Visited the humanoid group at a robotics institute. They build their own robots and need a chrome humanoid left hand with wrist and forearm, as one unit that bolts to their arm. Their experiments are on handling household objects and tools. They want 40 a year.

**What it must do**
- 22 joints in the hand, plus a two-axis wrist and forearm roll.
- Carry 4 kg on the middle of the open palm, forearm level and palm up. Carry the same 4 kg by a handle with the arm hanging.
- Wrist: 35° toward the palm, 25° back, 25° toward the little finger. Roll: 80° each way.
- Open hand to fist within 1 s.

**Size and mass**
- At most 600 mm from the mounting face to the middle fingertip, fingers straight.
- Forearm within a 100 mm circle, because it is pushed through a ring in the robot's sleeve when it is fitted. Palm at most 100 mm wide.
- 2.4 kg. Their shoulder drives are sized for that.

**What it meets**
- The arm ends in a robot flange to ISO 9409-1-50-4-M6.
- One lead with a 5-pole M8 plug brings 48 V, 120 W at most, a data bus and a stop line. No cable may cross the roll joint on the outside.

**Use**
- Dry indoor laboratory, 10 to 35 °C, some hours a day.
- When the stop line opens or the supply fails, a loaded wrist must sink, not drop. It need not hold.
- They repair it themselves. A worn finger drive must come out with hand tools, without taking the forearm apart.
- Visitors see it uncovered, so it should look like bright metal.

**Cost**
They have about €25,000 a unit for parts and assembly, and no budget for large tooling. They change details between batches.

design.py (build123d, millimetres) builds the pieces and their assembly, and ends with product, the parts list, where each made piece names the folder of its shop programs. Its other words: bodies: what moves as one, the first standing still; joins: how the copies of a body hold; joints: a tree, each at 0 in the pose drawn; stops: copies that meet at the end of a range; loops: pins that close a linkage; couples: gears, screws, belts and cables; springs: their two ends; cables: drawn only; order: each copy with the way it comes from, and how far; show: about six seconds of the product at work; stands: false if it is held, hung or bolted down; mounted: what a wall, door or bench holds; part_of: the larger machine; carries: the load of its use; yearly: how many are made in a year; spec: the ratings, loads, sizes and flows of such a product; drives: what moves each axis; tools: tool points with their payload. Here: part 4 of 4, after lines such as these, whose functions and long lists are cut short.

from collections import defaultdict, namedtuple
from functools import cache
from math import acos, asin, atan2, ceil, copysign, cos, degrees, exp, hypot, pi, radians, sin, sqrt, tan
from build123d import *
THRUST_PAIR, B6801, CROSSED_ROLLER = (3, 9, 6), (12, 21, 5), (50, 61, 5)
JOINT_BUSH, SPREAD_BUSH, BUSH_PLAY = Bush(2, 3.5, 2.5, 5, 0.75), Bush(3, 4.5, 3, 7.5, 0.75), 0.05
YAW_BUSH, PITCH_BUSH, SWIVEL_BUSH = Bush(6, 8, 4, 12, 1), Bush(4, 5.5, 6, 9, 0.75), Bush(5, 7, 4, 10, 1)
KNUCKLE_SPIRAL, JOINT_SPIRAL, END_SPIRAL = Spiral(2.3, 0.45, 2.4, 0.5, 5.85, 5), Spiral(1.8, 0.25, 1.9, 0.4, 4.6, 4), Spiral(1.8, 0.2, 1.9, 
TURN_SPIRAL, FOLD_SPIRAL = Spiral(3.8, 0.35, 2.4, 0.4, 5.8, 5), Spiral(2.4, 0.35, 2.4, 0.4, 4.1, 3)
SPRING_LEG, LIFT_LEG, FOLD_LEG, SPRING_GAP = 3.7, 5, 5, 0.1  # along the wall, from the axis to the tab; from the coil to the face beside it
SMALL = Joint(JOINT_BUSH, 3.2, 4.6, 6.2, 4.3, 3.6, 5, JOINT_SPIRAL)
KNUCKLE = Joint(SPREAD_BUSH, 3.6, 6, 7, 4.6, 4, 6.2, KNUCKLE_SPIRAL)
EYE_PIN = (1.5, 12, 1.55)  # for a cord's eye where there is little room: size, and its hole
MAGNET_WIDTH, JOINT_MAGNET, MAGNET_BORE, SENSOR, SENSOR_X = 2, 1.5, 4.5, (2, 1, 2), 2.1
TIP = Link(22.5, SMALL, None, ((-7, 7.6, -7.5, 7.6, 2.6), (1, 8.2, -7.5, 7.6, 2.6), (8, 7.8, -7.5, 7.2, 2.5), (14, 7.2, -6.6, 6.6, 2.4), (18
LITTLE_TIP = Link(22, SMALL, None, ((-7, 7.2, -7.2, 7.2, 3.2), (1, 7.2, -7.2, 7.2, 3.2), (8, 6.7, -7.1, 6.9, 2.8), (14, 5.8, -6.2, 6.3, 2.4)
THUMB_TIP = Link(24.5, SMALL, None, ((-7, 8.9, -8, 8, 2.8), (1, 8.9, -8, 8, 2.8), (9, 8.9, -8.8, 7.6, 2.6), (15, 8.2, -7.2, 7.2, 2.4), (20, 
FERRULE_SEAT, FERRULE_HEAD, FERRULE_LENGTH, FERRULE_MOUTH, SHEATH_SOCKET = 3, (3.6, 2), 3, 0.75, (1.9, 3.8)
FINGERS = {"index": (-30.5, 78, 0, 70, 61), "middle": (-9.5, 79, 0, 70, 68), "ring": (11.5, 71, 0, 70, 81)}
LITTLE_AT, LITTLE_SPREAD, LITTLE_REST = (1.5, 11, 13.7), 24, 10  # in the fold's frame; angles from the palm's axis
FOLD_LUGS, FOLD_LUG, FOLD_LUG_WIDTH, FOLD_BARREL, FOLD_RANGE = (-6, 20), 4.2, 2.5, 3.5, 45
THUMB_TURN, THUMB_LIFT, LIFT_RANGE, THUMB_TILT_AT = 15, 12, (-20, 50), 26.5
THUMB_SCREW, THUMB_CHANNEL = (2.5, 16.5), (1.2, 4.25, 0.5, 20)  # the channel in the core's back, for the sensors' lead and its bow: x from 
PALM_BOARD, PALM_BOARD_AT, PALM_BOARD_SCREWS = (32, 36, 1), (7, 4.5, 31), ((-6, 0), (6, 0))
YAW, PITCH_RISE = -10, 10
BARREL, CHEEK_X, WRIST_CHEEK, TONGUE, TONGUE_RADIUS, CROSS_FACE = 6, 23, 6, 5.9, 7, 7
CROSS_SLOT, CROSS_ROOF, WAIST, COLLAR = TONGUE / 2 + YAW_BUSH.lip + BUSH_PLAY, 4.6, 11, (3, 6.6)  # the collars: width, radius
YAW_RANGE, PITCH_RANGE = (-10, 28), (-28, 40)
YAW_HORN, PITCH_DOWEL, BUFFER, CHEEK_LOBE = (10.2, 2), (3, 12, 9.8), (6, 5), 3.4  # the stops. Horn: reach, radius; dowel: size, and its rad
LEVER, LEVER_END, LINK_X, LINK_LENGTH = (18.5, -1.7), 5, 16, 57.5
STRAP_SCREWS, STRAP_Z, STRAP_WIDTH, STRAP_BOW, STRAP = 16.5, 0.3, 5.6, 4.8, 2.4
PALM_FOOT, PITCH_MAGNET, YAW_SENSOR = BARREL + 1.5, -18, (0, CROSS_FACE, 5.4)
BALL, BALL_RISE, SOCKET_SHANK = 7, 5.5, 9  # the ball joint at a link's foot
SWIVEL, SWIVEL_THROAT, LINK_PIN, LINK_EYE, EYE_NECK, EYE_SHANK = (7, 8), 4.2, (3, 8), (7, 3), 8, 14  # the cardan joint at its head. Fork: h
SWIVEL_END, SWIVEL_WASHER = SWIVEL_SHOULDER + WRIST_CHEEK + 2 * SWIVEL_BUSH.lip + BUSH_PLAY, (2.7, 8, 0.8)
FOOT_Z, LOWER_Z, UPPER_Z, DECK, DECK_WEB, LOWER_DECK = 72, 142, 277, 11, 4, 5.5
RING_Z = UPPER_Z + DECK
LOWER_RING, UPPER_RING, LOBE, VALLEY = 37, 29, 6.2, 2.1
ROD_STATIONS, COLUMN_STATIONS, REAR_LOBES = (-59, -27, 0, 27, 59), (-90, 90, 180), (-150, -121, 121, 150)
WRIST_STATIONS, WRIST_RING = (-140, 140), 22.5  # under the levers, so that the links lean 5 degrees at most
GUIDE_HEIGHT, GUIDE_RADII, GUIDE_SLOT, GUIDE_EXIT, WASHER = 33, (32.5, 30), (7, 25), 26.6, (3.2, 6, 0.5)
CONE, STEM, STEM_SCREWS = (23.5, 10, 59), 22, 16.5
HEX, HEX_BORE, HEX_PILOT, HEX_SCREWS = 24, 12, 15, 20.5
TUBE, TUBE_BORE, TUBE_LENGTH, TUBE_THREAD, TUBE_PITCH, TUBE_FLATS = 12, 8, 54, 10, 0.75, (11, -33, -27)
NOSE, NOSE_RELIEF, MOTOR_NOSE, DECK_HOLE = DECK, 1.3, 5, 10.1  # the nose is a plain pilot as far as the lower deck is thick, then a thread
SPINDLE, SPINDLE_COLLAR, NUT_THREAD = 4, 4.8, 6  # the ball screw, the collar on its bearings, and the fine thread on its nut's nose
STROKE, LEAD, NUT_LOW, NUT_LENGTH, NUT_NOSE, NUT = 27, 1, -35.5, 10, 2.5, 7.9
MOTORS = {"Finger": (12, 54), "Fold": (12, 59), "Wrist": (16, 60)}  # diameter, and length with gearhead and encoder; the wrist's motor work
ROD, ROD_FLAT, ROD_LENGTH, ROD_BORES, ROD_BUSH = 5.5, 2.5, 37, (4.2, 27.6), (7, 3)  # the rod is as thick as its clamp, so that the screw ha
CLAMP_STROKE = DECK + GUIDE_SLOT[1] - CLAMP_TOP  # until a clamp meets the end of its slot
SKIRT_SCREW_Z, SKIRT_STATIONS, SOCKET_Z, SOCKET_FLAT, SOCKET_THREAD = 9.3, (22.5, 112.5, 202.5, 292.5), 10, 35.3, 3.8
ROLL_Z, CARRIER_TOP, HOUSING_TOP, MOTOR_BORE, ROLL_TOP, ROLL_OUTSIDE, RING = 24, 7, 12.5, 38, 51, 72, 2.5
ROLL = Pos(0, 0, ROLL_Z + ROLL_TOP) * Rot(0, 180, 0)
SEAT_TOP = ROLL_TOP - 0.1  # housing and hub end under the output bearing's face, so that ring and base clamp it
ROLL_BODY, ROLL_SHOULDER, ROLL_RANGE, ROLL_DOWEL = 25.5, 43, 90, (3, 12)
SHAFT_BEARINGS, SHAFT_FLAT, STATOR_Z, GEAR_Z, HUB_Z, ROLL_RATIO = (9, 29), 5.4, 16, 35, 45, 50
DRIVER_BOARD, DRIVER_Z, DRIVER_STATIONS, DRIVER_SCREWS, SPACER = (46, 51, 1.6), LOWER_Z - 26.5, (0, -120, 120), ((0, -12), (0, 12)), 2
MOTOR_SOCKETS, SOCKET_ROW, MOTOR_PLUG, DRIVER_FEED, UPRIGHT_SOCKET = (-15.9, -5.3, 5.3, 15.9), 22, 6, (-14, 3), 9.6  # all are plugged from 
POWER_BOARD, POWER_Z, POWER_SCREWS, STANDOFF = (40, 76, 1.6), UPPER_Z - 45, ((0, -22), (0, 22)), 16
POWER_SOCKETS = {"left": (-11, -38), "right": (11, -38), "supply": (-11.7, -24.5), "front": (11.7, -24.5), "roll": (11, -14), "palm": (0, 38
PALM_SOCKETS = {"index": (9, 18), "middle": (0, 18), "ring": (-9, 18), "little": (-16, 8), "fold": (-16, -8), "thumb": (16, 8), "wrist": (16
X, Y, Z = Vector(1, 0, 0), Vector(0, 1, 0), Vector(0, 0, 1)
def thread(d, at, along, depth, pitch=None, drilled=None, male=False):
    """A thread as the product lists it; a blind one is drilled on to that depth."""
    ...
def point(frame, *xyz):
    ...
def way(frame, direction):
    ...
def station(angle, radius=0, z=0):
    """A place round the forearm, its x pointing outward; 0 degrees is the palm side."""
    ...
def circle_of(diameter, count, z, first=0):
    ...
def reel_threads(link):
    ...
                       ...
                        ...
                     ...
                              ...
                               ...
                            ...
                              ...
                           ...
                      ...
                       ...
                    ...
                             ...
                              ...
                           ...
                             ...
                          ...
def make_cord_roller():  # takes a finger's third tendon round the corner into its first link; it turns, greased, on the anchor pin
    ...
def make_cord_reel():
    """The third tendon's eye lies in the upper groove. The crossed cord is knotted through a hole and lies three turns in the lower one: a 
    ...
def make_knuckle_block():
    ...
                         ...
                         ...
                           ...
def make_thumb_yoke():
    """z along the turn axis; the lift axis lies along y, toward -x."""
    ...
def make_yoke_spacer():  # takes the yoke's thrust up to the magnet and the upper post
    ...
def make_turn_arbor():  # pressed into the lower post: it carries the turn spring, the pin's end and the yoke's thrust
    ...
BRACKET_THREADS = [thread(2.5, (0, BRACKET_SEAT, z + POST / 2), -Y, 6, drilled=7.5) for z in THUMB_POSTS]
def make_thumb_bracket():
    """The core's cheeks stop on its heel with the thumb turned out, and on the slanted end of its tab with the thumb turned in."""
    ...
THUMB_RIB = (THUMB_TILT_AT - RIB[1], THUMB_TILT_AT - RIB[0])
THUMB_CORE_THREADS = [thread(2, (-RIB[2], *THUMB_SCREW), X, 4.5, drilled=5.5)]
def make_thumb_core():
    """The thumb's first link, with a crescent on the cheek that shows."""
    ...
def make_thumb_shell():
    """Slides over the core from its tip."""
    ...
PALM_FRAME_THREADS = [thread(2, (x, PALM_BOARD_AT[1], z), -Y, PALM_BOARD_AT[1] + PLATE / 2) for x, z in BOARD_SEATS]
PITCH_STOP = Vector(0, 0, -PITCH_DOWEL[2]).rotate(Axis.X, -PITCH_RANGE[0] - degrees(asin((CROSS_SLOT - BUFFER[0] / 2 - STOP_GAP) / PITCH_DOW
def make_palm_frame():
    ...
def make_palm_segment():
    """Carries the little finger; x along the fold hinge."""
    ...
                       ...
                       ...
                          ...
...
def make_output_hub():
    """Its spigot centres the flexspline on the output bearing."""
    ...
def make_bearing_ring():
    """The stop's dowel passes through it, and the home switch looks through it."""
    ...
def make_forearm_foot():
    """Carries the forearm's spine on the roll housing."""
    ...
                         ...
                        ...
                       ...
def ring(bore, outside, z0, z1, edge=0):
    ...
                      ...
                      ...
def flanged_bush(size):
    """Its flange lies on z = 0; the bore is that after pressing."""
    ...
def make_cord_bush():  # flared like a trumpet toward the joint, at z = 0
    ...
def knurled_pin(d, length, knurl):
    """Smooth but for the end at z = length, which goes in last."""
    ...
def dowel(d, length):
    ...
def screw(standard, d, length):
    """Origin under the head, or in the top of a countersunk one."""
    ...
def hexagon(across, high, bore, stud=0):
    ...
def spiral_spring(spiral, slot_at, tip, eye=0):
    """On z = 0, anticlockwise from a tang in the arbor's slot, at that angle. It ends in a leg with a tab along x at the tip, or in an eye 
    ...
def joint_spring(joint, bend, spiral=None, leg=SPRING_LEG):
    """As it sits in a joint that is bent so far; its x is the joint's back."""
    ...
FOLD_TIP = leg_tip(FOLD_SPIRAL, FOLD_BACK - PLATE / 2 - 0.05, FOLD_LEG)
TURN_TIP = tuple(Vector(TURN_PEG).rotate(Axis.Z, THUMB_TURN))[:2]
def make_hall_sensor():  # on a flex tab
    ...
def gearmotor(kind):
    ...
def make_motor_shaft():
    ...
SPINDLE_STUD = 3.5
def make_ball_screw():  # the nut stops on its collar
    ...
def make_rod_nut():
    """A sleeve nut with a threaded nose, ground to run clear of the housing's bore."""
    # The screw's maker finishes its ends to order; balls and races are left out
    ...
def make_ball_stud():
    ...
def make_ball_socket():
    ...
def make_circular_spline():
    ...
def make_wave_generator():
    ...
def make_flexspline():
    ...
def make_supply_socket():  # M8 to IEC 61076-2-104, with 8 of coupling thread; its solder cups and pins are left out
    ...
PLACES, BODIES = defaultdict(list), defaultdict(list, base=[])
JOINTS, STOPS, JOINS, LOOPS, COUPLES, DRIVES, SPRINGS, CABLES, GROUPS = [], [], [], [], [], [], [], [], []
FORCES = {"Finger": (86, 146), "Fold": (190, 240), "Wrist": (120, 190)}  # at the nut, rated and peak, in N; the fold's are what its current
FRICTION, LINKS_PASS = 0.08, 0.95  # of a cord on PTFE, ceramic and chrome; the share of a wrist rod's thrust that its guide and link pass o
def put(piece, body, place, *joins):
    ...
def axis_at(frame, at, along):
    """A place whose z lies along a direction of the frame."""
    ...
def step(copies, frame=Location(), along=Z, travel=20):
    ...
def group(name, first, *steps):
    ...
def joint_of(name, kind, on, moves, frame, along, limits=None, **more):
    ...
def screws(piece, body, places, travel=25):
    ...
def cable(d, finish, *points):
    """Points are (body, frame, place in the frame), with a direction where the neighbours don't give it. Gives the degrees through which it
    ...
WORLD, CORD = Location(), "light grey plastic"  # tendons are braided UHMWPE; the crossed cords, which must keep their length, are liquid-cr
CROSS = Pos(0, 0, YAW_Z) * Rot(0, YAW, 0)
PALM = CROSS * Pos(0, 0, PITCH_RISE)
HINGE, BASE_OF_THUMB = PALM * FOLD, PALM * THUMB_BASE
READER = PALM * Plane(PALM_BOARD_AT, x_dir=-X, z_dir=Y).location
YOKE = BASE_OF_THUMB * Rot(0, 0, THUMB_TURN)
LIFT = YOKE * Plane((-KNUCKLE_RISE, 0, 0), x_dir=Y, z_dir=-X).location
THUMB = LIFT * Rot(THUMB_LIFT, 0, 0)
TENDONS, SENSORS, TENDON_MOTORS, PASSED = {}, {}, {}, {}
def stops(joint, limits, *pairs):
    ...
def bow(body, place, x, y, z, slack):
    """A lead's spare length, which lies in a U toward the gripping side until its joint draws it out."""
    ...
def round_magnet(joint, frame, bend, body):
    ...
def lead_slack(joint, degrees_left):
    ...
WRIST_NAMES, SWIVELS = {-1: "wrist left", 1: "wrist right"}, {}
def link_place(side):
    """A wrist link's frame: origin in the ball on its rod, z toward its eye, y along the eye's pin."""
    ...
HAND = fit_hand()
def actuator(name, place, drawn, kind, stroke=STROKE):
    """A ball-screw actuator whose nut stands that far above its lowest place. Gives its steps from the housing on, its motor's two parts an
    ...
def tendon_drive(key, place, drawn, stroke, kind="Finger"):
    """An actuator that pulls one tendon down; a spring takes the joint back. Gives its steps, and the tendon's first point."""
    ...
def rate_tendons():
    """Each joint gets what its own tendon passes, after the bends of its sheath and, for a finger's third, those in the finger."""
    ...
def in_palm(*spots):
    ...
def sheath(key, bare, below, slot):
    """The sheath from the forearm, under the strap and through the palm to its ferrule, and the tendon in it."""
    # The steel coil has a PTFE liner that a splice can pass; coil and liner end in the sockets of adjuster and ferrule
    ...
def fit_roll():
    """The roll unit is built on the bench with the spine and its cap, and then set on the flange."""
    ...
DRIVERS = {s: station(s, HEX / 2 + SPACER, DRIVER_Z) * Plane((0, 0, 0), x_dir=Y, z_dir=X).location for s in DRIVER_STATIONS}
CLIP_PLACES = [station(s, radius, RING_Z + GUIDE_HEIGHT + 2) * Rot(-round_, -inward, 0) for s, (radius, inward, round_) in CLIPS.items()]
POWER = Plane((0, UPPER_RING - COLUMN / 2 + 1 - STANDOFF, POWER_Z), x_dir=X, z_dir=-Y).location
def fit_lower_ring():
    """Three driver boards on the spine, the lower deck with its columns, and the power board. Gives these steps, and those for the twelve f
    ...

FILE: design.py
def upper_lead(place, kind, driver, socket):
    d, length = MOTORS[kind]
    port = [("forearm", DRIVERS[driver], (socket * 0.55, z - DRIVER_Z, MOTOR_PLUG + 1), -Y) for z in (COLUMN_Z + 1, LOWER_Z)]
    cable(1.2, "black rubber", ("forearm", place, (-d / 2, 0, 4 - TUBE_LENGTH - length), -X - Z * 0.6), *port,
          ("forearm", DRIVERS[driver], (socket * 0.8, SOCKET_ROW + 2.4, MOTOR_PLUG + 3)), ("forearm", DRIVERS[driver], (socket, SOCKET_ROW, MOTOR_PLUG), -Z))


def fit_upper_ring(finger_drives):
    """Five drives for thumb and palm, two for the wrist; then the finger drives below them, and the wrist itself."""
    frame, hand, closing = HAND
    drives, anchors, links, ends = [], [], [], []
    guide = put("Rod guide", "forearm", Pos(0, 0, RING_Z))
    deck = put("Upper deck", "forearm", Pos(0, 0, UPPER_Z))
    rods = (("lift", "Wrist", 6.5, (-8.05, 1), -120, 1), ("fold", "Fold", 7, (-2.3, 0), 0, 0), ("thumb a", "Finger", 10.5, (0, 0), 0, 2), ("thumb b", "Finger", 10.5, (2.3, 0), 0, 3), ("turn", "Wrist", 15, (8.05, 1), 120, 0))
    for s, (key, kind, drawn, slot, driver, socket) in zip(ROD_STATIONS, rods):
        whole, eye = tendon_drive(key, station(s, UPPER_RING, UPPER_Z), drawn, CLAMP_STROKE, kind)
        drives.append(step(group(f"{key} actuator", *whole), along=-Z, travel=40))
        anchor = axis_at(station(s, GUIDE_EXIT, RING_Z), (0, 0, GUIDE_HEIGHT + WASHER[2]), -Z)
        anchors += [step(put("Washer", "forearm", anchor), travel=3), step(put("Ferrule", "forearm", anchor, (guide, "glue")), travel=6)]  # the washer spreads the sheath's thrust on the nylon
        bare = [eye, ("forearm", anchor, (0, 0, FERRULE_LENGTH + 0.4), -Z)]
        sheath(key, bare, [("forearm", anchor, (0, 0, -2), -Z), ("forearm", station(s * 0.95, GUIDE_EXIT - 3, RING_Z + GUIDE_HEIGHT + 11), (0, 0, 0))], slot)
        upper_lead(station(s, UPPER_RING, UPPER_Z), kind, driver, MOTOR_SOCKETS[socket])

    for s, side, moved, other in zip(WRIST_STATIONS, (-1, 1), ("wrist pitch", "wrist yaw"), ("wrist yaw", "wrist pitch")):
        name, place, link_at = WRIST_NAMES[side], station(s, WRIST_RING, UPPER_Z), link_place(side)
        low, head, body, swivel = link_at.position, link_at * Pos(0, 0, LINK_LENGTH), f"{name} link", f"{name} swivel"
        whole, motor, _ = actuator(name, place, low.Z - BALL_RISE - ROD_LENGTH - NUT_LENGTH - NUT_LOW - UPPER_Z, "Wrist")
        drives.append(step(group(f"{name} actuator", *whole), along=-Z, travel=40))
        socket = put("Ball joint stud", f"{name} nut", Pos(low)), put("Ball joint socket", body, link_at)
        links.append(step(group(body, put("Wrist link", body, link_at * Pos(0, 0, SOCKET_SHANK)), step(socket, link_at, -Z, 6), step(put("Link eye", body, head), link_at, Z, 6)), travel=8))
        ends.append(step(put("Pin 3x8", swivel, axis_at(head, (0, -LINK_PIN[1] / 2, 0), Y), (SWIVELS[side], "press")), head, Y, 10))
        joint_of(body, "hinge", swivel, body, head, Y)
        LOOPS.append({"between": [body, f"{name} nut"], "at": low, "axis": Z, "type": "ball"})
        shortest = min(Vector(0, *LEVER).rotate(Axis.X, angle).Y for angle in PITCH_RANGE)
        lever = 2 * LINKS_PASS * (shortest if moved == "wrist pitch" else LINK_X) / 1000
        # Each range and torque holds with the other axis at its middle: both motors share both axes, and the corners of the two ranges aren't reached
        push, peak = FORCES["Wrist"]
        DRIVES.append({"joint": moved, "by": motor, "rated": round(push * lever, 1), "peak": round(peak * lever, 1), "speed": 140, "with": other})
        upper_lead(place, "Wrist", side * DRIVER_STATIONS[2], MOTOR_SOCKETS[side > 0])

    spine, cross = put("Wrist spine", "forearm", Pos(0, 0, RING_Z)), put("Wrist cross", "cross", CROSS)
    joint_of("wrist yaw", "hinge", "forearm", "cross", CROSS, Y, [angle - YAW for angle in YAW_RANGE])
    stops("wrist yaw", JOINTS[-1]["range"], (cross, spine))
    joint_of("wrist pitch", "hinge", "cross", "palm", PALM, X, list(PITCH_RANGE))
    yaw_pin = put("Pin 6x14", "forearm", axis_at(CROSS, (0, -CROSS_FACE, 0), Y), (spine, "press"))
    yaw = [{"put": [put("Yaw bush", "cross", axis_at(CROSS, (0, side * CROSS_SLOT, 0), -side * Y), (cross, "press"))], "path": [way(CROSS, -side * Y * 3.2), way(CROSS, -Z * 14)]} for side in (-1, 1)]
    pins = []
    for side in (-1, 1):
        outside = X * side * (CHEEK_X + WRIST_CHEEK)
        pin = put("Pin 4x14", "cross", axis_at(PALM, outside, -side * X), (cross, "press"))
        stop = put("Pin 3x12", "palm", axis_at(PALM, outside + PITCH_STOP, -side * X), (frame, "press"))
        buffer = put("Wrist buffer", "palm", axis_at(PALM, outside + PITCH_STOP - X * side * PITCH_DOWEL[1], side * X), (stop, "press"))
        pins += [step(pin, PALM, side * X, 18), step(buffer, PALM, -Z, 10), step(stop, PALM, side * X, 16)]
    stops("wrist pitch", PITCH_RANGE, (buffer, cross))
    sensing = [step(put("Button magnet", "cross", PALM * Pos(PITCH_MAGNET, 0, BARREL - 2.4), (cross, "glue")), CROSS, travel=5), step(put("Hall sensor", "cross", axis_at(CROSS, YAW_SENSOR, Y), (cross, "glue")), CROSS, Y, 5)]
    yaw_magnet = put("Yaw magnet", "forearm", axis_at(CROSS, (0, CROSS_FACE, 0), Y), (yaw_pin, "glue"))
    top = group("wrist spine", spine, step(put("Cable bush", "forearm", Pos(0, 0, RING_Z), (spine, "glue")), along=-Z, travel=10))
    ring_ = group("upper ring", deck, *drives, step(guide, travel=36), *anchors, step(top, travel=40),
                  screws("Screw M3x10", "forearm", [axis_at(WORLD, p, -Z) for p in circle_of(STEM_SCREWS, 4, RING_Z - DECK_WEB, 45)]))
    strap_at = CROSS * Pos(0, -CROSS_FACE, STRAP_Z)
    into_forks = way(PALM, X).cross(way(link_place(-1), Y) + way(link_place(1), Y))
    steps = [step(ring_, travel=130), screws("Screw M4x14", "forearm", [station(s, UPPER_RING, RING_Z - 4.4) for s in COLUMN_STATIONS], 55), *finger_drives,
             step(group("wrist cross", cross, *yaw, *sensing), CROSS), step(yaw_pin, CROSS, Y), step(yaw_magnet, CROSS, Y, 5), *links, step(hand, WORLD, into_forks, 30), *pins, *ends]
    steps += [step(put("Sheath clip", "forearm", clip), clip, X, 10) for clip in CLIP_PLACES]  # in truth threaded on their sheaths before those are laid
    return steps + [step(put("Wrist strap", "cross", strap_at), CROSS, -Y), screws("Screw M2x5", "cross", [axis_at(strap_at, (side * STRAP_SCREWS, -STRAP, 0), -Y) for side in (-1, 1)]), *closing]


def wire_forearm():
    """The supply up the hollow shaft and spine, the roll's leads, a feed to each driver board, the home switch's lead, and the palm's cable behind the wrist."""
    out, deck = UPRIGHT_SOCKET, COLUMN_Z
    plug = lambda name: ("forearm", POWER, (*POWER_SOCKETS[name], out), -Z)
    round_arm = lambda *spots: [("forearm", station(*spot), (0, 0, 0)) for spot in spots]
    cable(3.4, "black rubber", ("base", SOCKET_AT, (0, 0, -SOCKET_THREAD - 3), -Z), ("base", WORLD, (0, 11, SOCKET_Z), -Y), ("base", WORLD, (0, 0, SOCKET_Z + 11), Z), ("forearm", WORLD, (0, 0, deck + 3), Z),
          ("forearm", WORLD, (-7, -12, deck + 20)), plug("supply"))
    groove = ROLL * station(LEAD_STATION)
    for d, y, start in ((1, -1, [((15, -1, STATOR_Z), -Z), ((17, -1, STATOR_Z - 1.2), X - Z / 2)]), (0.8, 1, [((17, 1, SHAFT_BEARINGS[1] - 2.5), X - Z), ((LEAD_GROOVE + 0.6, 1, STATOR_Z + 7.5), -Z)])):
        cable(d, "black rubber", *(("forearm", groove, *spot) for spot in start), *(("forearm", groove, (LEAD_GROOVE + 0.4, y, z), -Z) for z in (HOUSING_TOP, FOOT_TOP)),
              *round_arm((150 + 2 * y, 28, FOOT_Z + 13), (150 + 2 * y, 28, LOWER_Z - 14), (142 + 3 * y, 22.5, LOWER_Z - 1), (142 + 3 * y, 22.5, deck + 1)), ("forearm", WORLD, (17 + y, 1, deck + 14)), ("forearm", WORLD, (12 + y, -9, deck + 36)), plug("roll"))
    for s, name in zip(DRIVER_STATIONS, ("front", "left", "right")):
        end = [("forearm", WORLD, (6, -15, deck + 19)), plug(name)] if name == "front" else [("forearm", WORLD, (copysign(12, s), 4.8, deck + 16)), ("forearm", POWER, (*POWER_SOCKETS[name], 2.8), Y)]
        cable(2.2, "black rubber", ("forearm", DRIVERS[s], (*DRIVER_FEED, out), Z + Y + X), ("forearm", DRIVERS[s], (-3, DRIVER_FEED[1] + 11, out + 2)), *(("forearm", station(s, DECK_PORT + 1.6, z), (0, 0, 0), Z) for z in (LOWER_Z, deck)), *end)
    spare = ("forearm", DRIVERS[120], (MOTOR_SOCKETS[3], SOCKET_ROW, MOTOR_PLUG), -Z)
    cable(0.8, "black rubber", *(("forearm", ROLL, HOME_SPOT + Z * z, -Z) for z in (SEAT_TOP, ROLL_SHOULDER - 4)), *round_arm((180, 30, FOOT_Z), (168, 29, LOWER_Z - 12), (155, 29.5, LOWER_Z - 6)), spare)
    exit_z = RING_Z + SPINE_EXIT
    cable(1.8, "black rubber", ("forearm", POWER, (*POWER_SOCKETS["palm"], 3), Y), ("forearm", WORLD, (0, 0, RING_Z - 4), Z), ("forearm", WORLD, (0, 0, exit_z - 6), Z), ("forearm", WORLD, (0, 6, exit_z), Y), ("forearm", WORLD, (0, 16, exit_z + 0.6), Y + Z / 3),
          ("forearm", WORLD, (2, 21, exit_z + 9), Z), ("cross", CROSS, (5, 15, 2)), ("palm", PALM, (PALM_BOARD_AT[0], 8.5, 3)), ("palm", READER, (*PALM_SOCKETS["forearm"], 2), Y))


def wire_hand():
    """A flat lead from the palm board to the first sensor of each chain."""
    def lead(name, *onward):
        x, y = PALM_SOCKETS[name]
        cable(0.3, "black plastic", ("palm", READER, (x, y, 2), Y if y == PALM_BOARD[1] / 2 else X * x), *onward)

    def sensor(name, side):
        body, frame, spot = SENSORS[name]
        return body, frame, spot + side, -side

    for name, spots in (("index", [(-12, 5, 59), (-27, 4, 64)]), ("middle", [(-6, 4.5, 62)]), ("ring", [(13, 4.5, 57)])):
        lead(name, *in_palm(*spots), sensor(f"{name} spread", -Z))
    lead("little", *in_palm((27.5, 6, 42)), ("segment", PALM, (29.5, 4.6, 48)), sensor("little spread", -Z))
    lead("fold", *in_palm((26, 7, 24.5), (37, 4.6, 31), (39, 0, 32), (38.6, -4.4, 32.4)), ("palm", HINGE, (FOLD_LUGS[1] + FOLD_LUG_WIDTH + 1, 5, -2), -X))
    lead("wrist", *in_palm((-12.5, 6, 19), (-14, 4.2, 9), (PITCH_MAGNET + 1.5, 3, PALM_FOOT - 0.6), (PITCH_MAGNET, 1, PALM_FOOT - 0.5)))
    cable(0.3, "black plastic", *in_palm((PITCH_MAGNET + 0.6, 1, PALM_FOOT - 0.5), (-15, 5.4, 6)), ("cross", CROSS, (-9, 9.5, 10)), ("cross", CROSS, Vector(YAW_SENSOR) + (-1, 0.5, 0), X))
    on_yoke, on_core = (lambda *spots, body=body, frame=frame: [(body, frame, spot) for spot in spots] for body, frame in (("thumb yoke", YOKE), ("thumb core", THUMB)))
    lead("thumb", *(("palm", BASE_OF_THUMB, spot) for spot in ((-5, 17.6, 5), (-7.2, 15, 5.5), (-7.2, 9, 6.6))), *on_yoke((-8.6, 6, 7.2), (-8.4, 0, 6.6), (-5.8, -3.8, 6.6)))
    cable(0.3, "black plastic", *on_yoke((-5.8, -3.3, 6.5), (-6.5, 0.4, 6.4), (-6.5, 1.9, 3), (-6.5, 1.9, -2.5), (-7, 1.9, -4.2)))
    x, y = sum(THUMB_CHANNEL[:2]) / 2, KNUCKLE.wall - 0.4
    cable(0.3, "black plastic", sensor("thumb lift", Z)[:3], *round_magnet(KNUCKLE, LIFT, THUMB_LIFT, "thumb core"), *bow("thumb core", THUMB, x, y, THUMB_CHANNEL[3] - 7, lead_slack(KNUCKLE, LIFT_RANGE[1] - THUMB_LIFT)),
          *on_core((2.2, 6.3, THUMB_RIB[1] - 2.6), (1, 6.5, THUMB_RIB[1] - 1.3)))


wire_forearm()
wire_hand()
ROLL_STEPS = fit_roll()
FRAME_STEPS, FINGER_DRIVES = fit_lower_ring()
ORDER = [*ROLL_STEPS, *FRAME_STEPS, *fit_upper_ring(FINGER_DRIVES)]
rate_tendons()


def copies(piece, shape):
    return [shape.moved(place) for place in PLACES[piece]]


if __name__ == "__main__":
    assembly = Compound(children=[
        *copies("First link", make_first_link()),  # First link
        *copies("First pad", make_first_pad()),  # First pad
        *copies("Middle link", make_middle_link()),  # Middle link
        *copies("Middle pad", make_middle_pad()),  # Middle pad
        *copies("Tip link", make_tip_link()),  # Tip link
        *copies("Tip pad", make_tip_pad()),  # Tip pad
        *copies("Little first link", make_little_first_link()),  # Little first link
        *copies("Little first pad", make_little_first_pad()),  # Little first pad
        *copies("Little middle link", make_little_middle_link()),  # Little middle link
        *copies("Little middle pad", make_little_middle_pad()),  # Little middle pad
        *copies("Little tip link", make_little_tip_link()),  # Little tip link
        *copies("Little tip pad", make_little_tip_pad()),  # Little tip pad
        *copies("Thumb middle link", make_thumb_middle_link()),  # Thumb middle link
        *copies("Thumb middle pad", make_thumb_middle_pad()),  # Thumb middle pad
        *copies("Thumb tip link", make_thumb_tip_link()),  # Thumb tip link
        *copies("Thumb tip pad", make_thumb_tip_pad()),  # Thumb tip pad
        *copies("Knuckle block", make_knuckle_block()),  # Knuckle block
        *copies("Joint pulley", make_joint_pulley()),  # Joint pulley
        *copies("Knuckle pulley", make_knuckle_pulley()),  # Knuckle pulley
        *copies("Thumb pulley", make_thumb_pulley()),  # Thumb pulley
        *copies("Cord roller", make_cord_roller()),  # Cord roller
        *copies("Cord reel", make_cord_reel()),  # Cord reel
        *copies("Thumb yoke", make_thumb_yoke()),  # Thumb yoke
        *copies("Yoke spacer", make_yoke_spacer()),  # Yoke spacer
        *copies("Turn arbor", make_turn_arbor()),  # Turn arbor
        *copies("Thumb bracket", make_thumb_bracket()),  # Thumb bracket
        *copies("Thumb core", make_thumb_core()),  # Thumb core
        *copies("Thumb shell", make_thumb_shell()),  # Thumb shell
        *copies("Palm frame", make_palm_frame()),  # Palm frame
        *copies("Palm segment", make_palm_segment()),  # Palm segment
        *copies("Palm cover", make_palm_cover()),  # Palm cover
        *copies("Back cover", make_back_cover()),  # Back cover
        *copies("Segment cover", make_segment_cover()),  # Segment cover
        *copies("Segment back cover", make_segment_back_cover()),  # Segment back cover
        *copies("Ferrule", make_ferrule()),  # Ferrule
        *copies("Wrist cross", make_wrist_cross()),  # Wrist cross
        *copies("Wrist strap", make_wrist_strap()),  # Wrist strap
        *copies("Wrist spine", make_wrist_spine()),  # Wrist spine
        *copies("Wrist link", make_wrist_link()),  # Wrist link
        *copies("Link eye", make_link_eye()),  # Link eye
        *copies("Link swivel", make_link_swivel()),  # Link swivel
        *copies("Rod guide", make_rod_guide()),  # Rod guide
        *copies("Sheath clip", make_sheath_clip()),  # Sheath clip
        *copies("Upper deck", make_upper_deck()),  # Upper deck
        *copies("Lower deck", make_lower_deck()),  # Lower deck
        *copies("Column", make_column()),  # Column
        *copies("Board column", make_board_column()),  # Board column
        *copies("Forearm spine", make_forearm_spine()),  # Forearm spine
        *copies("Actuator housing", make_actuator_housing()),  # Actuator housing
        *copies("Bearing sleeve", make_bearing_sleeve()),  # Bearing sleeve
        *copies("Coupling", make_coupling()),  # Coupling
        *copies("Rod", make_rod()),  # Rod
        *copies("Rod bush", make_rod_bush()),  # Rod bush
        *copies("Tendon clamp", make_tendon_clamp()),  # Tendon clamp
        *copies("Sheath post", make_sheath_post()),  # Sheath post
        *copies("Adjuster", make_adjuster()),  # Adjuster

        *copies("Base flange", make_base_flange()),  # Base flange
        *copies("Roll base", make_roll_base()),  # Roll base
        *copies("Roll housing", make_roll_housing()),  # Roll housing
        *copies("Bearing carrier", make_bearing_carrier()),  # Bearing carrier
        *copies("Rotor shaft", make_rotor_shaft()),  # Rotor shaft
        *copies("Output hub", make_output_hub()),  # Output hub
        *copies("Cable sleeve", make_cable_sleeve()),  # Cable sleeve
        *copies("Bearing ring", make_bearing_ring()),  # Bearing ring
        *copies("Forearm foot", make_forearm_foot()),  # Forearm foot
        *copies("Driver board", make_driver_board()),  # Driver board
        *copies("Power board", make_power_board()),  # Power board
        *copies("Palm board", make_palm_board()),  # Palm board
        *copies("Thrust bearing inner", inner_ring(THRUST_PAIR)),  # Thrust bearing inner
        *copies("Thrust bearing outer", outer_ring(THRUST_PAIR)),  # Thrust bearing outer
        *copies("Shaft bearing inner", inner_ring(B6801)),  # Shaft bearing inner
        *copies("Shaft bearing outer", outer_ring(B6801)),  # Shaft bearing outer
        *copies("Output bearing inner", inner_ring(CROSSED_ROLLER)),  # Output bearing inner
        *copies("Output bearing outer", outer_ring(CROSSED_ROLLER)),  # Output bearing outer
        *copies("Pin 1.5x12", dowel(*EYE_PIN[:2])),  # Pin 1.5x12
        *copies("Pin 2x14", knurled_pin(2, 14, 1.1)),  # Pin 2x14
        *copies("Pin 2x16", knurled_pin(2, 16, 1.8)),  # Pin 2x16
        *copies("Pin 3x8", dowel(*LINK_PIN)),  # Pin 3x8
        *copies("Pin 3x12", dowel(3, 12)),  # Pin 3x12
        *copies("Pin 3x14", dowel(3, 14)),  # Pin 3x14
        *copies("Pin 3x18", dowel(3, 18)),  # Pin 3x18
        *copies("Pin 3x32", dowel(3, 32)),  # Pin 3x32
        *copies("Pin 4x14", dowel(4, 14)),  # Pin 4x14
        *copies("Pin 6x14", dowel(6, 14)),  # Pin 6x14
        *copies("Joint spring at 0", joint_spring(SMALL, 0)),  # Joint spring at 0
        *copies("Joint spring at 61", joint_spring(SMALL, 61)),  # Joint spring at 61
        *copies("Joint spring at 68", joint_spring(SMALL, 68)),  # Joint spring at 68
        *copies("Joint spring at 81", joint_spring(SMALL, 81)),  # Joint spring at 81
        *copies("End spring at 0", joint_spring(SMALL, 0, END_SPIRAL)),  # End spring at 0
        *copies("End spring at 61", joint_spring(SMALL, 61, END_SPIRAL)),  # End spring at 61
        *copies("End spring at 68", joint_spring(SMALL, 68, END_SPIRAL)),  # End spring at 68
        *copies("End spring at 81", joint_spring(SMALL, 81, END_SPIRAL)),  # End spring at 81
        *copies("Knuckle spring at 0", joint_spring(KNUCKLE, 0)),  # Knuckle spring at 0
        *copies("Knuckle spring at 12", joint_spring(KNUCKLE, 12, leg=LIFT_LEG)),  # Knuckle spring at 12
        *copies("Knuckle spring at 70", joint_spring(KNUCKLE, 70)),  # Knuckle spring at 70
        *copies("Turn spring", spiral_spring(TURN_SPIRAL, 180, TURN_TIP, 2.04)),  # Turn spring
        *copies("Fold spring", spiral_spring(FOLD_SPIRAL, 0, FOLD_TIP)),  # Fold spring
        *copies("Spread bush", flanged_bush(SPREAD_BUSH)),  # Spread bush
        *copies("Joint bush", flanged_bush(JOINT_BUSH)),  # Joint bush
        *copies("Yaw bush", flanged_bush(YAW_BUSH)),  # Yaw bush
        *copies("Pitch bush", flanged_bush(PITCH_BUSH)),  # Pitch bush
        *copies("Swivel bush", flanged_bush(SWIVEL_BUSH)),  # Swivel bush
        *copies("Wrist buffer", ring(PITCH_DOWEL[0] - 0.08, BUFFER[0], 0, BUFFER[1])),  # Wrist buffer
        *copies("Cord bush", make_cord_bush()),  # Cord bush
        *copies("Joint magnet", ring(MAGNET_BORE, 2 * SMALL.magnet, 0, JOINT_MAGNET)),  # Joint magnet
        *copies("Knuckle magnet", ring(MAGNET_BORE, 2 * KNUCKLE.magnet, 0, JOINT_MAGNET)),  # Knuckle magnet
        *copies("Spread magnet", ring(3.04, 8, 0, MAGNET_WIDTH)),  # Spread magnet
        *copies("Fold magnet", ring(3.04, 6, 0, MAGNET_WIDTH)),  # Fold magnet
        *copies("Yaw magnet", ring(0, 5, 0, MAGNET_WIDTH)),  # Yaw magnet
        *copies("Button magnet", ring(0, 3, 0, MAGNET_WIDTH)),  # Button magnet
        *copies("Hall sensor", make_hall_sensor()),  # Hall sensor
        *copies("Home switch", make_hall_sensor()),  # Home switch
        *copies("Finger gearmotor", gearmotor("Finger")),  # Finger gearmotor
        *copies("Finger motor shaft", make_motor_shaft()),  # Finger motor shaft
        *copies("Fold gearmotor", gearmotor("Fold")),  # Fold gearmotor
        *copies("Fold motor shaft", make_motor_shaft()),  # Fold motor shaft
        *copies("Wrist gearmotor", gearmotor("Wrist")),  # Wrist gearmotor
        *copies("Wrist motor shaft", make_motor_shaft()),  # Wrist motor shaft
        *copies("Ball screw", make_ball_screw()),  # Ball screw
        *copies("Rod nut", make_rod_nut()),  # Rod nut
        *copies("Ball joint socket", make_ball_socket()),  # Ball joint socket
        *copies("Ball joint stud", make_ball_stud()),  # Ball joint stud
        *copies("Roll stator", ring(24.5, MOTOR_BORE - 0.04, STATOR_Z, STATOR_Z + 8)),  # Roll stator
        *copies("Roll rotor", ring(15.02, 23.5, STATOR_Z, STATOR_Z + 8)),  # Roll rotor
        *copies("Encoder ring", ring(15.02, 22, STATOR_Z + 10, STATOR_Z + 12)),  # Encoder ring
        *copies("Encoder head", ring(23, MOTOR_BORE - 2.04, SHAFT_BEARINGS[1] - 2.5, SHAFT_BEARINGS[1])),  # Encoder head
        *copies("Circular spline", make_circular_spline()),  # Circular spline
        *copies("Flexspline", make_flexspline()),  # Flexspline
        *copies("Wave generator", make_wave_generator()),  # Wave generator
        *copies("Supply socket", make_supply_socket()),  # Supply socket
        *copies("Screw M2x3", screw("ISO7045", 2, 3)),  # Screw M2x3
        *copies("Screw M2x5", screw("ISO7045", 2, 5)),  # Screw M2x5
        *copies("Screw M2x6", screw("ISO7045", 2, 6)),  # Screw M2x6
        *copies("Screw M2.5x8", screw("ISO4762", 2.5, 8)),  # Screw M2.5x8
        *copies("Screw M3x10", screw("ISO4762", 3, 10)),  # Screw M3x10
        *copies("Screw M3x12", screw("ISO4762", 3, 12)),  # Screw M3x12
        *copies("Screw M4x14", screw("ISO4762", 4, 14)),  # Screw M4x14
        *copies("Button screw M2.5x6", screw("ISO7380", 2.5, 6)),  # Button screw M2.5x6
        *copies("Button screw M2.5x8", screw("ISO7380", 2.5, 8)),  # Button screw M2.5x8
        *copies("Button screw M3x8", screw("ISO7380", 3, 8)),  # Button screw M3x8
        *copies("Sunk screw M3x10", screw("ISO10642", 3, 10)),  # Sunk screw M3x10
        *copies("Sunk screw M3x12", screw("ISO10642", 3, 12)),  # Sunk screw M3x12
        *copies("Sunk screw M3x16", screw("ISO10642", 3, 16)),  # Sunk screw M3x16
        *copies("Sunk screw M4x12", screw("ISO10642", 4, 12)),  # Sunk screw M4x12
        *copies("Cover screw", screw("TAPPING", 2.2, 16)),  # Cover screw
        *copies("Washer", ring(*WASHER[:2], 0, WASHER[2])),  # Washer
        *copies("Swivel washer", ring(*SWIVEL_WASHER[:2], 0, SWIVEL_WASHER[2])),  # Swivel washer
        *copies("Lock nut", hexagon(5.5, 1.5, 3)),  # Lock nut
        *copies("Cable bush", ring(3, SPINE_BORE, -5, 5)),  # Cable bush
        *copies("Supply bush", ring(7, HEX_BORE, -5, 5)),  # Supply bush
        *copies("Spacer", ring(2.7, 5, 0, SPACER)),  # Spacer
        *copies("Standoff", hexagon(5.5, STANDOFF, 3, 6)),  # Standoff
    ])

AL7075, AL6061, STAINLESS, BRASS, RUBBER = "aluminium 7075-T6", "aluminium 6061-T6", "stainless steel 303", "brass C360", "rubber"  # the rubber is polyurethane, 60 Shore A
BRIGHT, PAD, MIRROR, COPPER = "chrome", "silver plastic", "chrome paint", "copper anodised"
MOTOR_THREADS = [thread(TUBE_THREAD, (0, 0, -TUBE_LENGTH), Z, MOTOR_NOSE, TUBE_PITCH, male=True)]
SPINDLE_THREADS = [thread(3, (0, 0, SLEEVE_Z[1]), -Z, SPINDLE_STUD, male=True)]
NUT_THREADS = [thread(NUT_THREAD, (0, 0, NUT_LENGTH), Z, NUT_NOSE, 0.5, male=True)]
STUD_THREADS = [thread(3, (0, 0, -BALL_RISE), -Z, 4, male=True)]
SOCKET_THREADS = [thread(3, (0, 0, SOCKET_SHANK), -Z, 4.6)]
SUPPLY_THREADS = [thread(8, (0, 0, 0), -Z, SOCKET_THREAD, 0.75, male=True)]
STANDOFF_THREADS = [thread(3, (0, 0, 0), -Z, 6, male=True), thread(3, (0, 0, STANDOFF), -Z, 7)]


def fingers(knuckle, curl, names=(*FINGERS, "little")):
    """Joint values that bend the fingers to these angles."""
    drawn = {name: FINGERS[name][3:] if name in FINGERS else (0, 0) for name in names}
    return {f"{name} {word}": angle - now for name in names for word, angle, now in zip(("knuckle bend", "middle joint"), (knuckle, curl), drawn[name])}


def fan(index, middle, ring, little):
    return {"index spread": index, "middle spread": middle, "ring spread": ring, "little spread": little - (LITTLE_SPREAD - LITTLE_REST)}


def thumb(turned, lifted, bent, tilted=0):
    return {"thumb turn": turned, "thumb lift": lifted, "thumb middle bend": bent, "thumb tilt": tilted}


SHOW = [{"move": {**fingers(0, 0), "wrist yaw": 10}, "seconds": 0.9},
        {"move": {**fan(-14, -3, 7, 16), **thumb(-10, -15, -8, -6), "wrist pitch": -18}, "seconds": 0.7},
        {"move": {**fan(0, 0, 0, 0), "wrist yaw": 30, "wrist pitch": 0}, "seconds": 0.8},
        {"move": {**fingers(45, 50), **thumb(62, -8, 18), "palm fold": 12, "wrist yaw": 10}, "seconds": 1},
        {"move": {"forearm roll": 60, "wrist pitch": 28}, "seconds": 1},
        {"move": {**fingers(10, 10), **fingers(50, 34, ["index"]), **thumb(60, 14, 22, 5), "palm fold": 0, "forearm roll": -35, "wrist pitch": 0}, "seconds": 1.1},
        {"move": {**thumb(0, 0, 0), "forearm roll": 0, "wrist yaw": 0}, "seconds": 0.6},
        {"move": {joint: 0 for joint in (*fingers(0, 0), *fan(0, 0, 0, 0))}, "seconds": 0.8}]


def made(folder, material, finish, threads=()):
    return {"folder": folder, "material": material, "finish": finish, **({"threads": threads} if threads else {})}


def bought(name, finish=None, grams=None, **more):
    return {"bought": name, **({"finish": finish} if finish else {}), **({"grams": grams} if grams else {}), **more}


def spiral(size, moments):
    return bought(f"flat spiral spring, texture-rolled strip {size.width} x {size.thick} of 2200 MPa, {size.turns} turns, both ends hooked, {moments}", "blackened steel", material="spring steel")


product = {
    "name": "Humanoid tendon hand with wrist and forearm",
    "yearly": 40,
    "pieces": {
        "First link": made("first_link", AL7075, BRIGHT),
        "First pad": made("first_pad", RUBBER, PAD),
        "Middle link": made("middle_link", AL7075, BRIGHT),
        "Middle pad": made("middle_pad", RUBBER, PAD),
        "Tip link": made("tip_link", AL7075, BRIGHT, reel_threads(TIP)),
        "Tip pad": made("tip_pad", RUBBER, PAD),
        "Little first link": made("little_first_link", AL7075, BRIGHT),
        "Little first pad": made("little_first_pad", RUBBER, PAD),
        "Little middle link": made("little_middle_link", AL7075, BRIGHT),
        "Little middle pad": made("little_middle_pad", RUBBER, PAD),
        "Little tip link": made("little_tip_link", AL7075, BRIGHT, reel_threads(LITTLE_TIP)),
        "Little tip pad": made("little_tip_pad", RUBBER, PAD),
        "Thumb middle link": made("thumb_middle_link", AL7075, BRIGHT),
        "Thumb middle pad": made("thumb_middle_pad", RUBBER, PAD),
        "Thumb tip link": made("thumb_tip_link", AL7075, BRIGHT, reel_threads(THUMB_TIP)),
        "Thumb tip pad": made("thumb_tip_pad", RUBBER, PAD),
        "Knuckle block": made("knuckle_block", AL7075, BRIGHT),
        "Joint pulley": made("joint_pulley", AL7075, BRIGHT),
        "Knuckle pulley": made("knuckle_pulley", AL7075, BRIGHT),
        "Thumb pulley": made("thumb_pulley", AL7075, BRIGHT),
        "Cord roller": made("cord_roller", "phosphor bronze", "bronze"),
        "Cord reel": made("cord_reel", AL7075, "aluminium"),
        "Thumb yoke": made("thumb_yoke", AL7075, BRIGHT),
        "Yoke spacer": made("yoke_spacer", AL6061, "aluminium"),
        "Turn arbor": made("turn_arbor", STAINLESS, "stainless steel"),
        "Thumb bracket": made("thumb_bracket", AL7075, BRIGHT, BRACKET_THREADS),
        "Thumb core": made("thumb_core", AL7075, BRIGHT, THUMB_CORE_THREADS),
        "Thumb shell": made("thumb_shell", "resin", MIRROR),
        "Palm frame": made("palm_frame", AL7075, BRIGHT, PALM_FRAME_THREADS),
        "Palm segment": made("palm_segment", AL7075, BRIGHT),
        "Palm cover": made("palm_cover", "PA12", MIRROR),
        "Back cover": made("back_cover", "PA12", MIRROR),
        "Segment cover": made("segment_cover", "PA12", MIRROR),
        "Segment back cover": made("segment_back_cover", "PA12", MIRROR),
        "Ferrule": made("ferrule", BRASS, "brass"),
        "Wrist cross": made("wrist_cross", AL7075, BRIGHT, CROSS_THREADS),
        "Wrist strap": made("wrist_strap", "PA12", "#3a3536 plastic"),
        "Wrist spine": made("wrist_spine", AL7075, BRIGHT, SPINE_THREADS),
        "Wrist link": made("wrist_link", STAINLESS, "stainless steel", LINK_THREADS),
        "Link eye": made("link_eye", "phosphor bronze", BRIGHT, EYE_THREADS),
        "Link swivel": made("link_swivel", STAINLESS, "stainless steel", SWIVEL_THREADS),
        "Rod guide": made("rod_guide", "PA12", MIRROR),
        "Sheath clip": made("sheath_clip", "PA12", "black plastic"),
        "Upper deck": made("upper_deck", AL6061, BRIGHT, UPPER_DECK_THREADS),
        "Lower deck": made("lower_deck", AL6061, "aluminium"),
        "Column": made("column", AL6061, COPPER, COLUMN_THREADS),
        "Board column": made("board_column", AL6061, COPPER, BOARD_COLUMN_THREADS),
        "Forearm spine": made("forearm_spine", AL6061, "aluminium", HEX_THREADS),
        "Actuator housing": made("actuator_housing", AL6061, COPPER, HOUSING_THREADS),
        "Bearing sleeve": made("bearing_sleeve", AL6061, "aluminium"),
        "Coupling": made("coupling", STAINLESS, "stainless steel", COUPLING_THREADS),
        "Rod": made("rod", STAINLESS, "stainless steel", ROD_THREADS),
        "Rod bush": made("rod_bush", "phosphor bronze", "bronze"),
        "Tendon clamp": made("tendon_clamp", STAINLESS, "stainless steel", CLAMP_THREADS),
        "Sheath post": made("sheath_post", AL6061, "aluminium", POST_THREADS),
        "Adjuster": made("adjuster", BRASS, "brass", ADJUSTER_THREADS),
        "Base flange": made("base_flange", AL6061, "aluminium", FLANGE_THREADS),
        "Roll base": made("roll_base", AL6061, "aluminium", ROLL_BASE_THREADS),
        "Roll housing": made("roll_housing", AL6061, "aluminium", ROLL_HOUSING_THREADS),
        "Bearing carrier": made("bearing_carrier", AL6061, "aluminium"),
        "Rotor shaft": made("rotor_shaft", STAINLESS, "stainless steel"),
        "Output hub": made("output_hub", AL7075, "aluminium", HUB_THREADS),
        "Cable sleeve": made("cable_sleeve", "PA12", "white plastic"),
        "Bearing ring": made("bearing_ring", AL6061, "aluminium"),
        "Forearm foot": made("forearm_foot", AL6061, "aluminium"),
        "Driver board": made("driver_board", "FR4", "green plastic"),
        "Power board": made("power_board", "FR4", "green plastic"),
        "Palm board": made("palm_board", "FR4", "green plastic"),
        "Thrust bearing inner": bought("matched pair of angular contact ball bearings 3 x 9 x 6, 30 degrees, 570 N static thrust", "steel"),
        "Thrust bearing outer": bought("matched pair of angular contact ball bearings 3 x 9 x 6, 30 degrees, 570 N static thrust", "steel"),
        "Shaft bearing inner": bought("BEARING 6801", "steel"),
        "Shaft bearing outer": bought("BEARING 6801", "steel"),
        "Output bearing inner": bought("crossed roller bearing 50 x 61 x 5", "steel"),
        "Output bearing outer": bought("crossed roller bearing 50 x 61 x 5", "steel"),
        "Pin 1.5x12": bought("hardened dowel pin ISO 8734 1.5 x 12", "steel"),
        "Pin 2x14": bought("stainless hinge pin 2 x 14, knurled at one end", "stainless steel"),
        "Pin 2x16": bought("stainless hinge pin 2 x 16, knurled at one end", "stainless steel"),
        "Pin 3x8": bought("hardened dowel pin ISO 8734 3 x 8", "steel"),
        "Pin 3x12": bought("hardened dowel pin ISO 8734 3 x 12", "steel"),
        "Pin 3x14": bought("ISO2338 3x14"),
        "Pin 3x18": bought("ISO2338 3x18"),
        "Pin 3x32": bought("hardened dowel pin ISO 8734 3 x 32", "steel"),
        "Pin 4x14": bought("hardened dowel pin ISO 8734 4 x 14", "steel"),
        "Pin 6x14": bought("hardened dowel pin ISO 8734 6 x 14", "steel"),
        "Joint spring at 0": spiral(JOINT_SPIRAL, "10 N mm when straight and 19 when square, as fitted at 0 degrees"),
        "Joint spring at 61": spiral(JOINT_SPIRAL, "10 N mm when straight and 19 when square, as fitted at 61 degrees"),
        "Joint spring at 68": spiral(JOINT_SPIRAL, "10 N mm when straight and 19 when square, as fitted at 68 degrees"),
        "Joint spring at 81": spiral(JOINT_SPIRAL, "10 N mm when straight and 19 when square, as fitted at 81 degrees"),
        "End spring at 0": spiral(END_SPIRAL, "4 N mm when straight and 10 when square, as fitted at 0 degrees"),
        "End spring at 61": spiral(END_SPIRAL, "4 N mm when straight and 10 when square, as fitted at 61 degrees"),
        "End spring at 68": spiral(END_SPIRAL, "4 N mm when straight and 10 when square, as fitted at 68 degrees"),
        "End spring at 81": spiral(END_SPIRAL, "4 N mm when straight and 10 when square, as fitted at 81 degrees"),
        "Knuckle spring at 0": spiral(KNUCKLE_SPIRAL, "55 N mm when straight and 98 when square, as fitted at 0 degrees"),
        "Knuckle spring at 12": spiral(KNUCKLE_SPIRAL, "55 N mm when straight and 98 when square, as fitted at 12 degrees"),
        "Knuckle spring at 70": spiral(KNUCKLE_SPIRAL, "55 N mm when straight and 98 when square, as fitted at 70 degrees"),
        "Turn spring": spiral(TURN_SPIRAL, "45 N mm when out and 90 when turned in"),
        "Fold spring": spiral(FOLD_SPIRAL, "30 N mm when flat and 50 when folded"),
        "Spread bush": bought("flanged polymer plain bush 3 x 4.5 x 3", "dark grey plastic", 0.07),
        "Joint bush": bought("flanged polymer plain bush 2 x 3.5 x 2.5", "dark grey plastic", 0.04),
        "Yaw bush": bought("flanged steel-backed PTFE plain bush 6 x 8 x 4", "steel", 1.1),
        "Pitch bush": bought("flanged polymer plain bush 4 x 5.5 x 6, 80 MPa", "dark grey plastic", 0.13),
        "Swivel bush": bought("flanged polymer plain bush 5 x 7 x 4", "dark grey plastic", 0.16),
        "Wrist buffer": bought("polyurethane buffer sleeve 6 x 3 x 5, 90 Shore A", "black rubber", 0.13, material="rubber"),
        "Cord bush": bought("polished ceramic thread guide 4.5 x 2 x 3.2, trumpet radius 3", "white plastic", 0.13, material="ceramic"),
        "Joint magnet": bought("ring magnet 7.2 x 4.5 x 1.5, diametric, epoxy coated", "black paint", 0.3),
        "Knuckle magnet": bought("ring magnet 8 x 4.5 x 1.5, diametric, epoxy coated", "black paint", 0.4),
        "Spread magnet": bought("ring magnet 8 x 3 x 2, diametric, epoxy coated", "black paint", 0.6),
        "Fold magnet": bought("ring magnet 6 x 3 x 2, diametric, nickel plated", "chrome", 0.3),
        "Yaw magnet": bought("disc magnet 5 x 2, diametric, nickel plated", "chrome", 0.4),
        "Button magnet": bought("button magnet 3 x 2, nickel plated", "chrome", 0.1),
        "Hall sensor": bought("3D Hall angle sensor on a flex tab, 3.3 V, I2C with its address in its own EEPROM", "black plastic", 0.01),
        "Home switch": bought("Hall switch on a flex tab, 3.3 V", "black plastic", 0.01),
        "Finger gearmotor": bought("coreless DC motor 12 mm 24 V 4 W with 5.3:1 gearhead and encoder", "stainless steel", 29, threads=MOTOR_THREADS),
        "Finger motor shaft": bought("coreless DC motor 12 mm 24 V 4 W with 5.3:1 gearhead and encoder", "steel", 1),
        "Fold gearmotor": bought("coreless DC motor 12 mm 24 V 4 W with 16:1 gearhead and encoder", "stainless steel", 33, threads=MOTOR_THREADS),
        "Fold motor shaft": bought("coreless DC motor 12 mm 24 V 4 W with 16:1 gearhead and encoder", "steel", 1),
        "Wrist gearmotor": bought("coreless DC motor 16 mm 24 V 10 W with 4:1 gearhead and encoder", "stainless steel", 62, threads=MOTOR_THREADS),
        "Wrist motor shaft": bought("coreless DC motor 16 mm 24 V 10 W with 4:1 gearhead and encoder", "steel", 1),
        "Ball screw": bought("miniature ball screw 4 x 1 with nut, Ca 430 N, C0a 580 N", "steel", 3.8, threads=SPINDLE_THREADS),
        "Rod nut": bought("miniature ball screw 4 x 1 with nut, Ca 430 N, C0a 580 N", "steel", 3, threads=NUT_THREADS),
        "Ball joint socket": bought("axial ball joint M3", "stainless steel", 1.4, threads=SOCKET_THREADS),
        "Ball joint stud": bought("axial ball joint M3", "stainless steel", 1.5, threads=STUD_THREADS),
        "Roll stator": bought("frameless brushless motor 38 x 8, 24 V 40 W, 0.1 N m", "copper", 38),
        "Roll rotor": bought("frameless brushless motor 38 x 8, 24 V 40 W, 0.1 N m", "steel", 15),
        "Encoder ring": bought("off-axis magnetic ring encoder, 5 V", "black plastic", 3),
        "Encoder head": bought("off-axis magnetic ring encoder, 5 V", "green plastic", 3),
        "Circular spline": bought("strain wave reducer set, size 14, flat, 50:1", "steel", 30),
        "Flexspline": bought("strain wave reducer set, size 14, flat, 50:1", "steel", 11),
        "Wave generator": bought("strain wave reducer set, size 14, flat, 50:1", "steel", 19),
        "Supply socket": bought("M8 panel socket, 5 poles, keyed, 60 V 3 A", "brass", 5, threads=SUPPLY_THREADS),
        "Screw M2x3": bought("ISO7045 M2x3"),
        "Screw M2x5": bought("ISO7045 M2x5"),
        "Screw M2x6": bought("ISO7045 M2x6"),
        "Screw M2.5x8": bought("ISO4762 M2.5x8"),
        "Screw M3x10": bought("ISO4762 M3x10"),
        "Screw M3x12": bought("ISO4762 M3x12"),
        "Screw M4x14": bought("ISO4762 M4x14"),
        "Button screw M2.5x6": bought("ISO7380 M2.5x6"),
        "Button screw M2.5x8": bought("ISO7380 M2.5x8"),
        "Button screw M3x8": bought("ISO7380 M3x8"),
        "Sunk screw M3x10": bought("ISO10642 M3x10"),
        "Sunk screw M3x12": bought("ISO10642 M3x12"),
        "Sunk screw M3x16": bought("ISO10642 M3x16"),
        "Sunk screw M4x12": bought("ISO10642 M4x12"),
        "Cover screw": bought("TAPPING 2.2x16"),
        "Washer": bought("small washer ISO 7092 M3", "stainless steel", 0.08),
        "Swivel washer": bought("large washer DIN 9021 M2.5", "stainless steel", 0.28),
        "Lock nut": bought("ISO4035 M3"),
        "Cable bush": bought("rubber cable bush 7 x 3 x 10", "black rubber", 0.4, material="rubber"),
        "Supply bush": bought("rubber cable bush 12 x 7 x 10", "black rubber", 0.9, material="rubber"),
        "Spacer": bought("nylon spacer 5 x 2.7 x 2", "white plastic", 0.05),
        "Standoff": bought("hexagon standoff M3 x 16, male and female", "brass", 3, threads=STANDOFF_THREADS),
    },
    "bodies": BODIES,
    # Glue on magnets and motor parts is retaining compound, which lets go when warmed; every thread in metal but the adjusters' has thread locker
    "joins": JOINS,
    "joints": JOINTS,
    "stops": STOPS,
    "loops": LOOPS,
    "couples": COUPLES,
    "drives": DRIVES,
    "springs": SPRINGS,
    # Rails. 48 V, 2.5 A: from the host through the supply socket, the 5-core supply cable (with CAN and the stop line) up the hollow shaft, and a 3.15 A fuse to the power board.
    #   48 V switched: only while the host's stop button ties the stop line to ground; it feeds the 24 V converter.
    #   24 V, 5 A, with a surge diode for what the motors give back: to the roll bridge, and by three 4-core feeds (3 A each, with CAN) to the driver boards, which make their own 3.3 V.
    #     Every bridge reports its current. By that the controllers keep the sum under 4.3 A, set the grip's force, and take a motor from its peak back to its rated current before it overheats.
    #   5 V, 0.6 A: ahead of the stop, so that the joints are still read; the power board and the palm board make 3.3 V of it.
    # Roll motor (1.7 A, peak 2.5) and its encoder: two flat leads, which turn with the housing, to the three-phase bridge on the power board; its shunt and comparator limit at 2.5 A.
    #   Home switch: a lead to a spare encoder input on the driver board at the little finger's side.
    # 15 small motors (0.22 A, peak 0.37) and 4 large ones for wrist and thumb base (0.55 A, peak 0.9), each with its encoder: one flat 6-core lead each to a bridge of the nearest driver board.
    #   Six bridges of a board limit at 0.38 A, two at what the controller sets, 0.93 A at most: 0.24 A for the fold's small motor, which sits on one of those.
    # 24 joint sensors, each with an address of its own: seven chains of flat 4-core leads (I2C) to the palm board, and one 4-core cable (5 V, CAN) from there to the power board.
    #   That cable has 5-way plugs, so that it fits no sensor's socket. Its crimped contacts and those of the supply cable are pushed into their plugs after threading.
    # There is no holding brake and no fan. When the stop line opens or the supply fails, a transistor on the power board lays 3.3 ohm across the 24 V rail: every motor then brakes through its bridge's diodes,
    #   and the wrist sinks with its load onto rubber buffers. A grip gives way slowly, so the host sets its load down before it opens the stop line.
    "cables": CABLES,
    "order": GROUPS + ORDER,
    "tools": [{"on": "Palm frame-1", "at": point(PALM, 0, -30, 55), "payload_kg": 4}],
    "carries": [{"on": ["Palm frame-1"], "newtons": 40, "way": [0, 1, 0]}],  # the payload, with the forearm level and the palm up
    "stands": False,
    "mounted": ["Base flange-1"],
    "part_of": "humanoid robot",
    "show": SHOW,
    "spec": {"grams": 2400,
             "volts": 48, "watts": 120, "mates": [["Base flange-1", "PCD 50"]]},
}
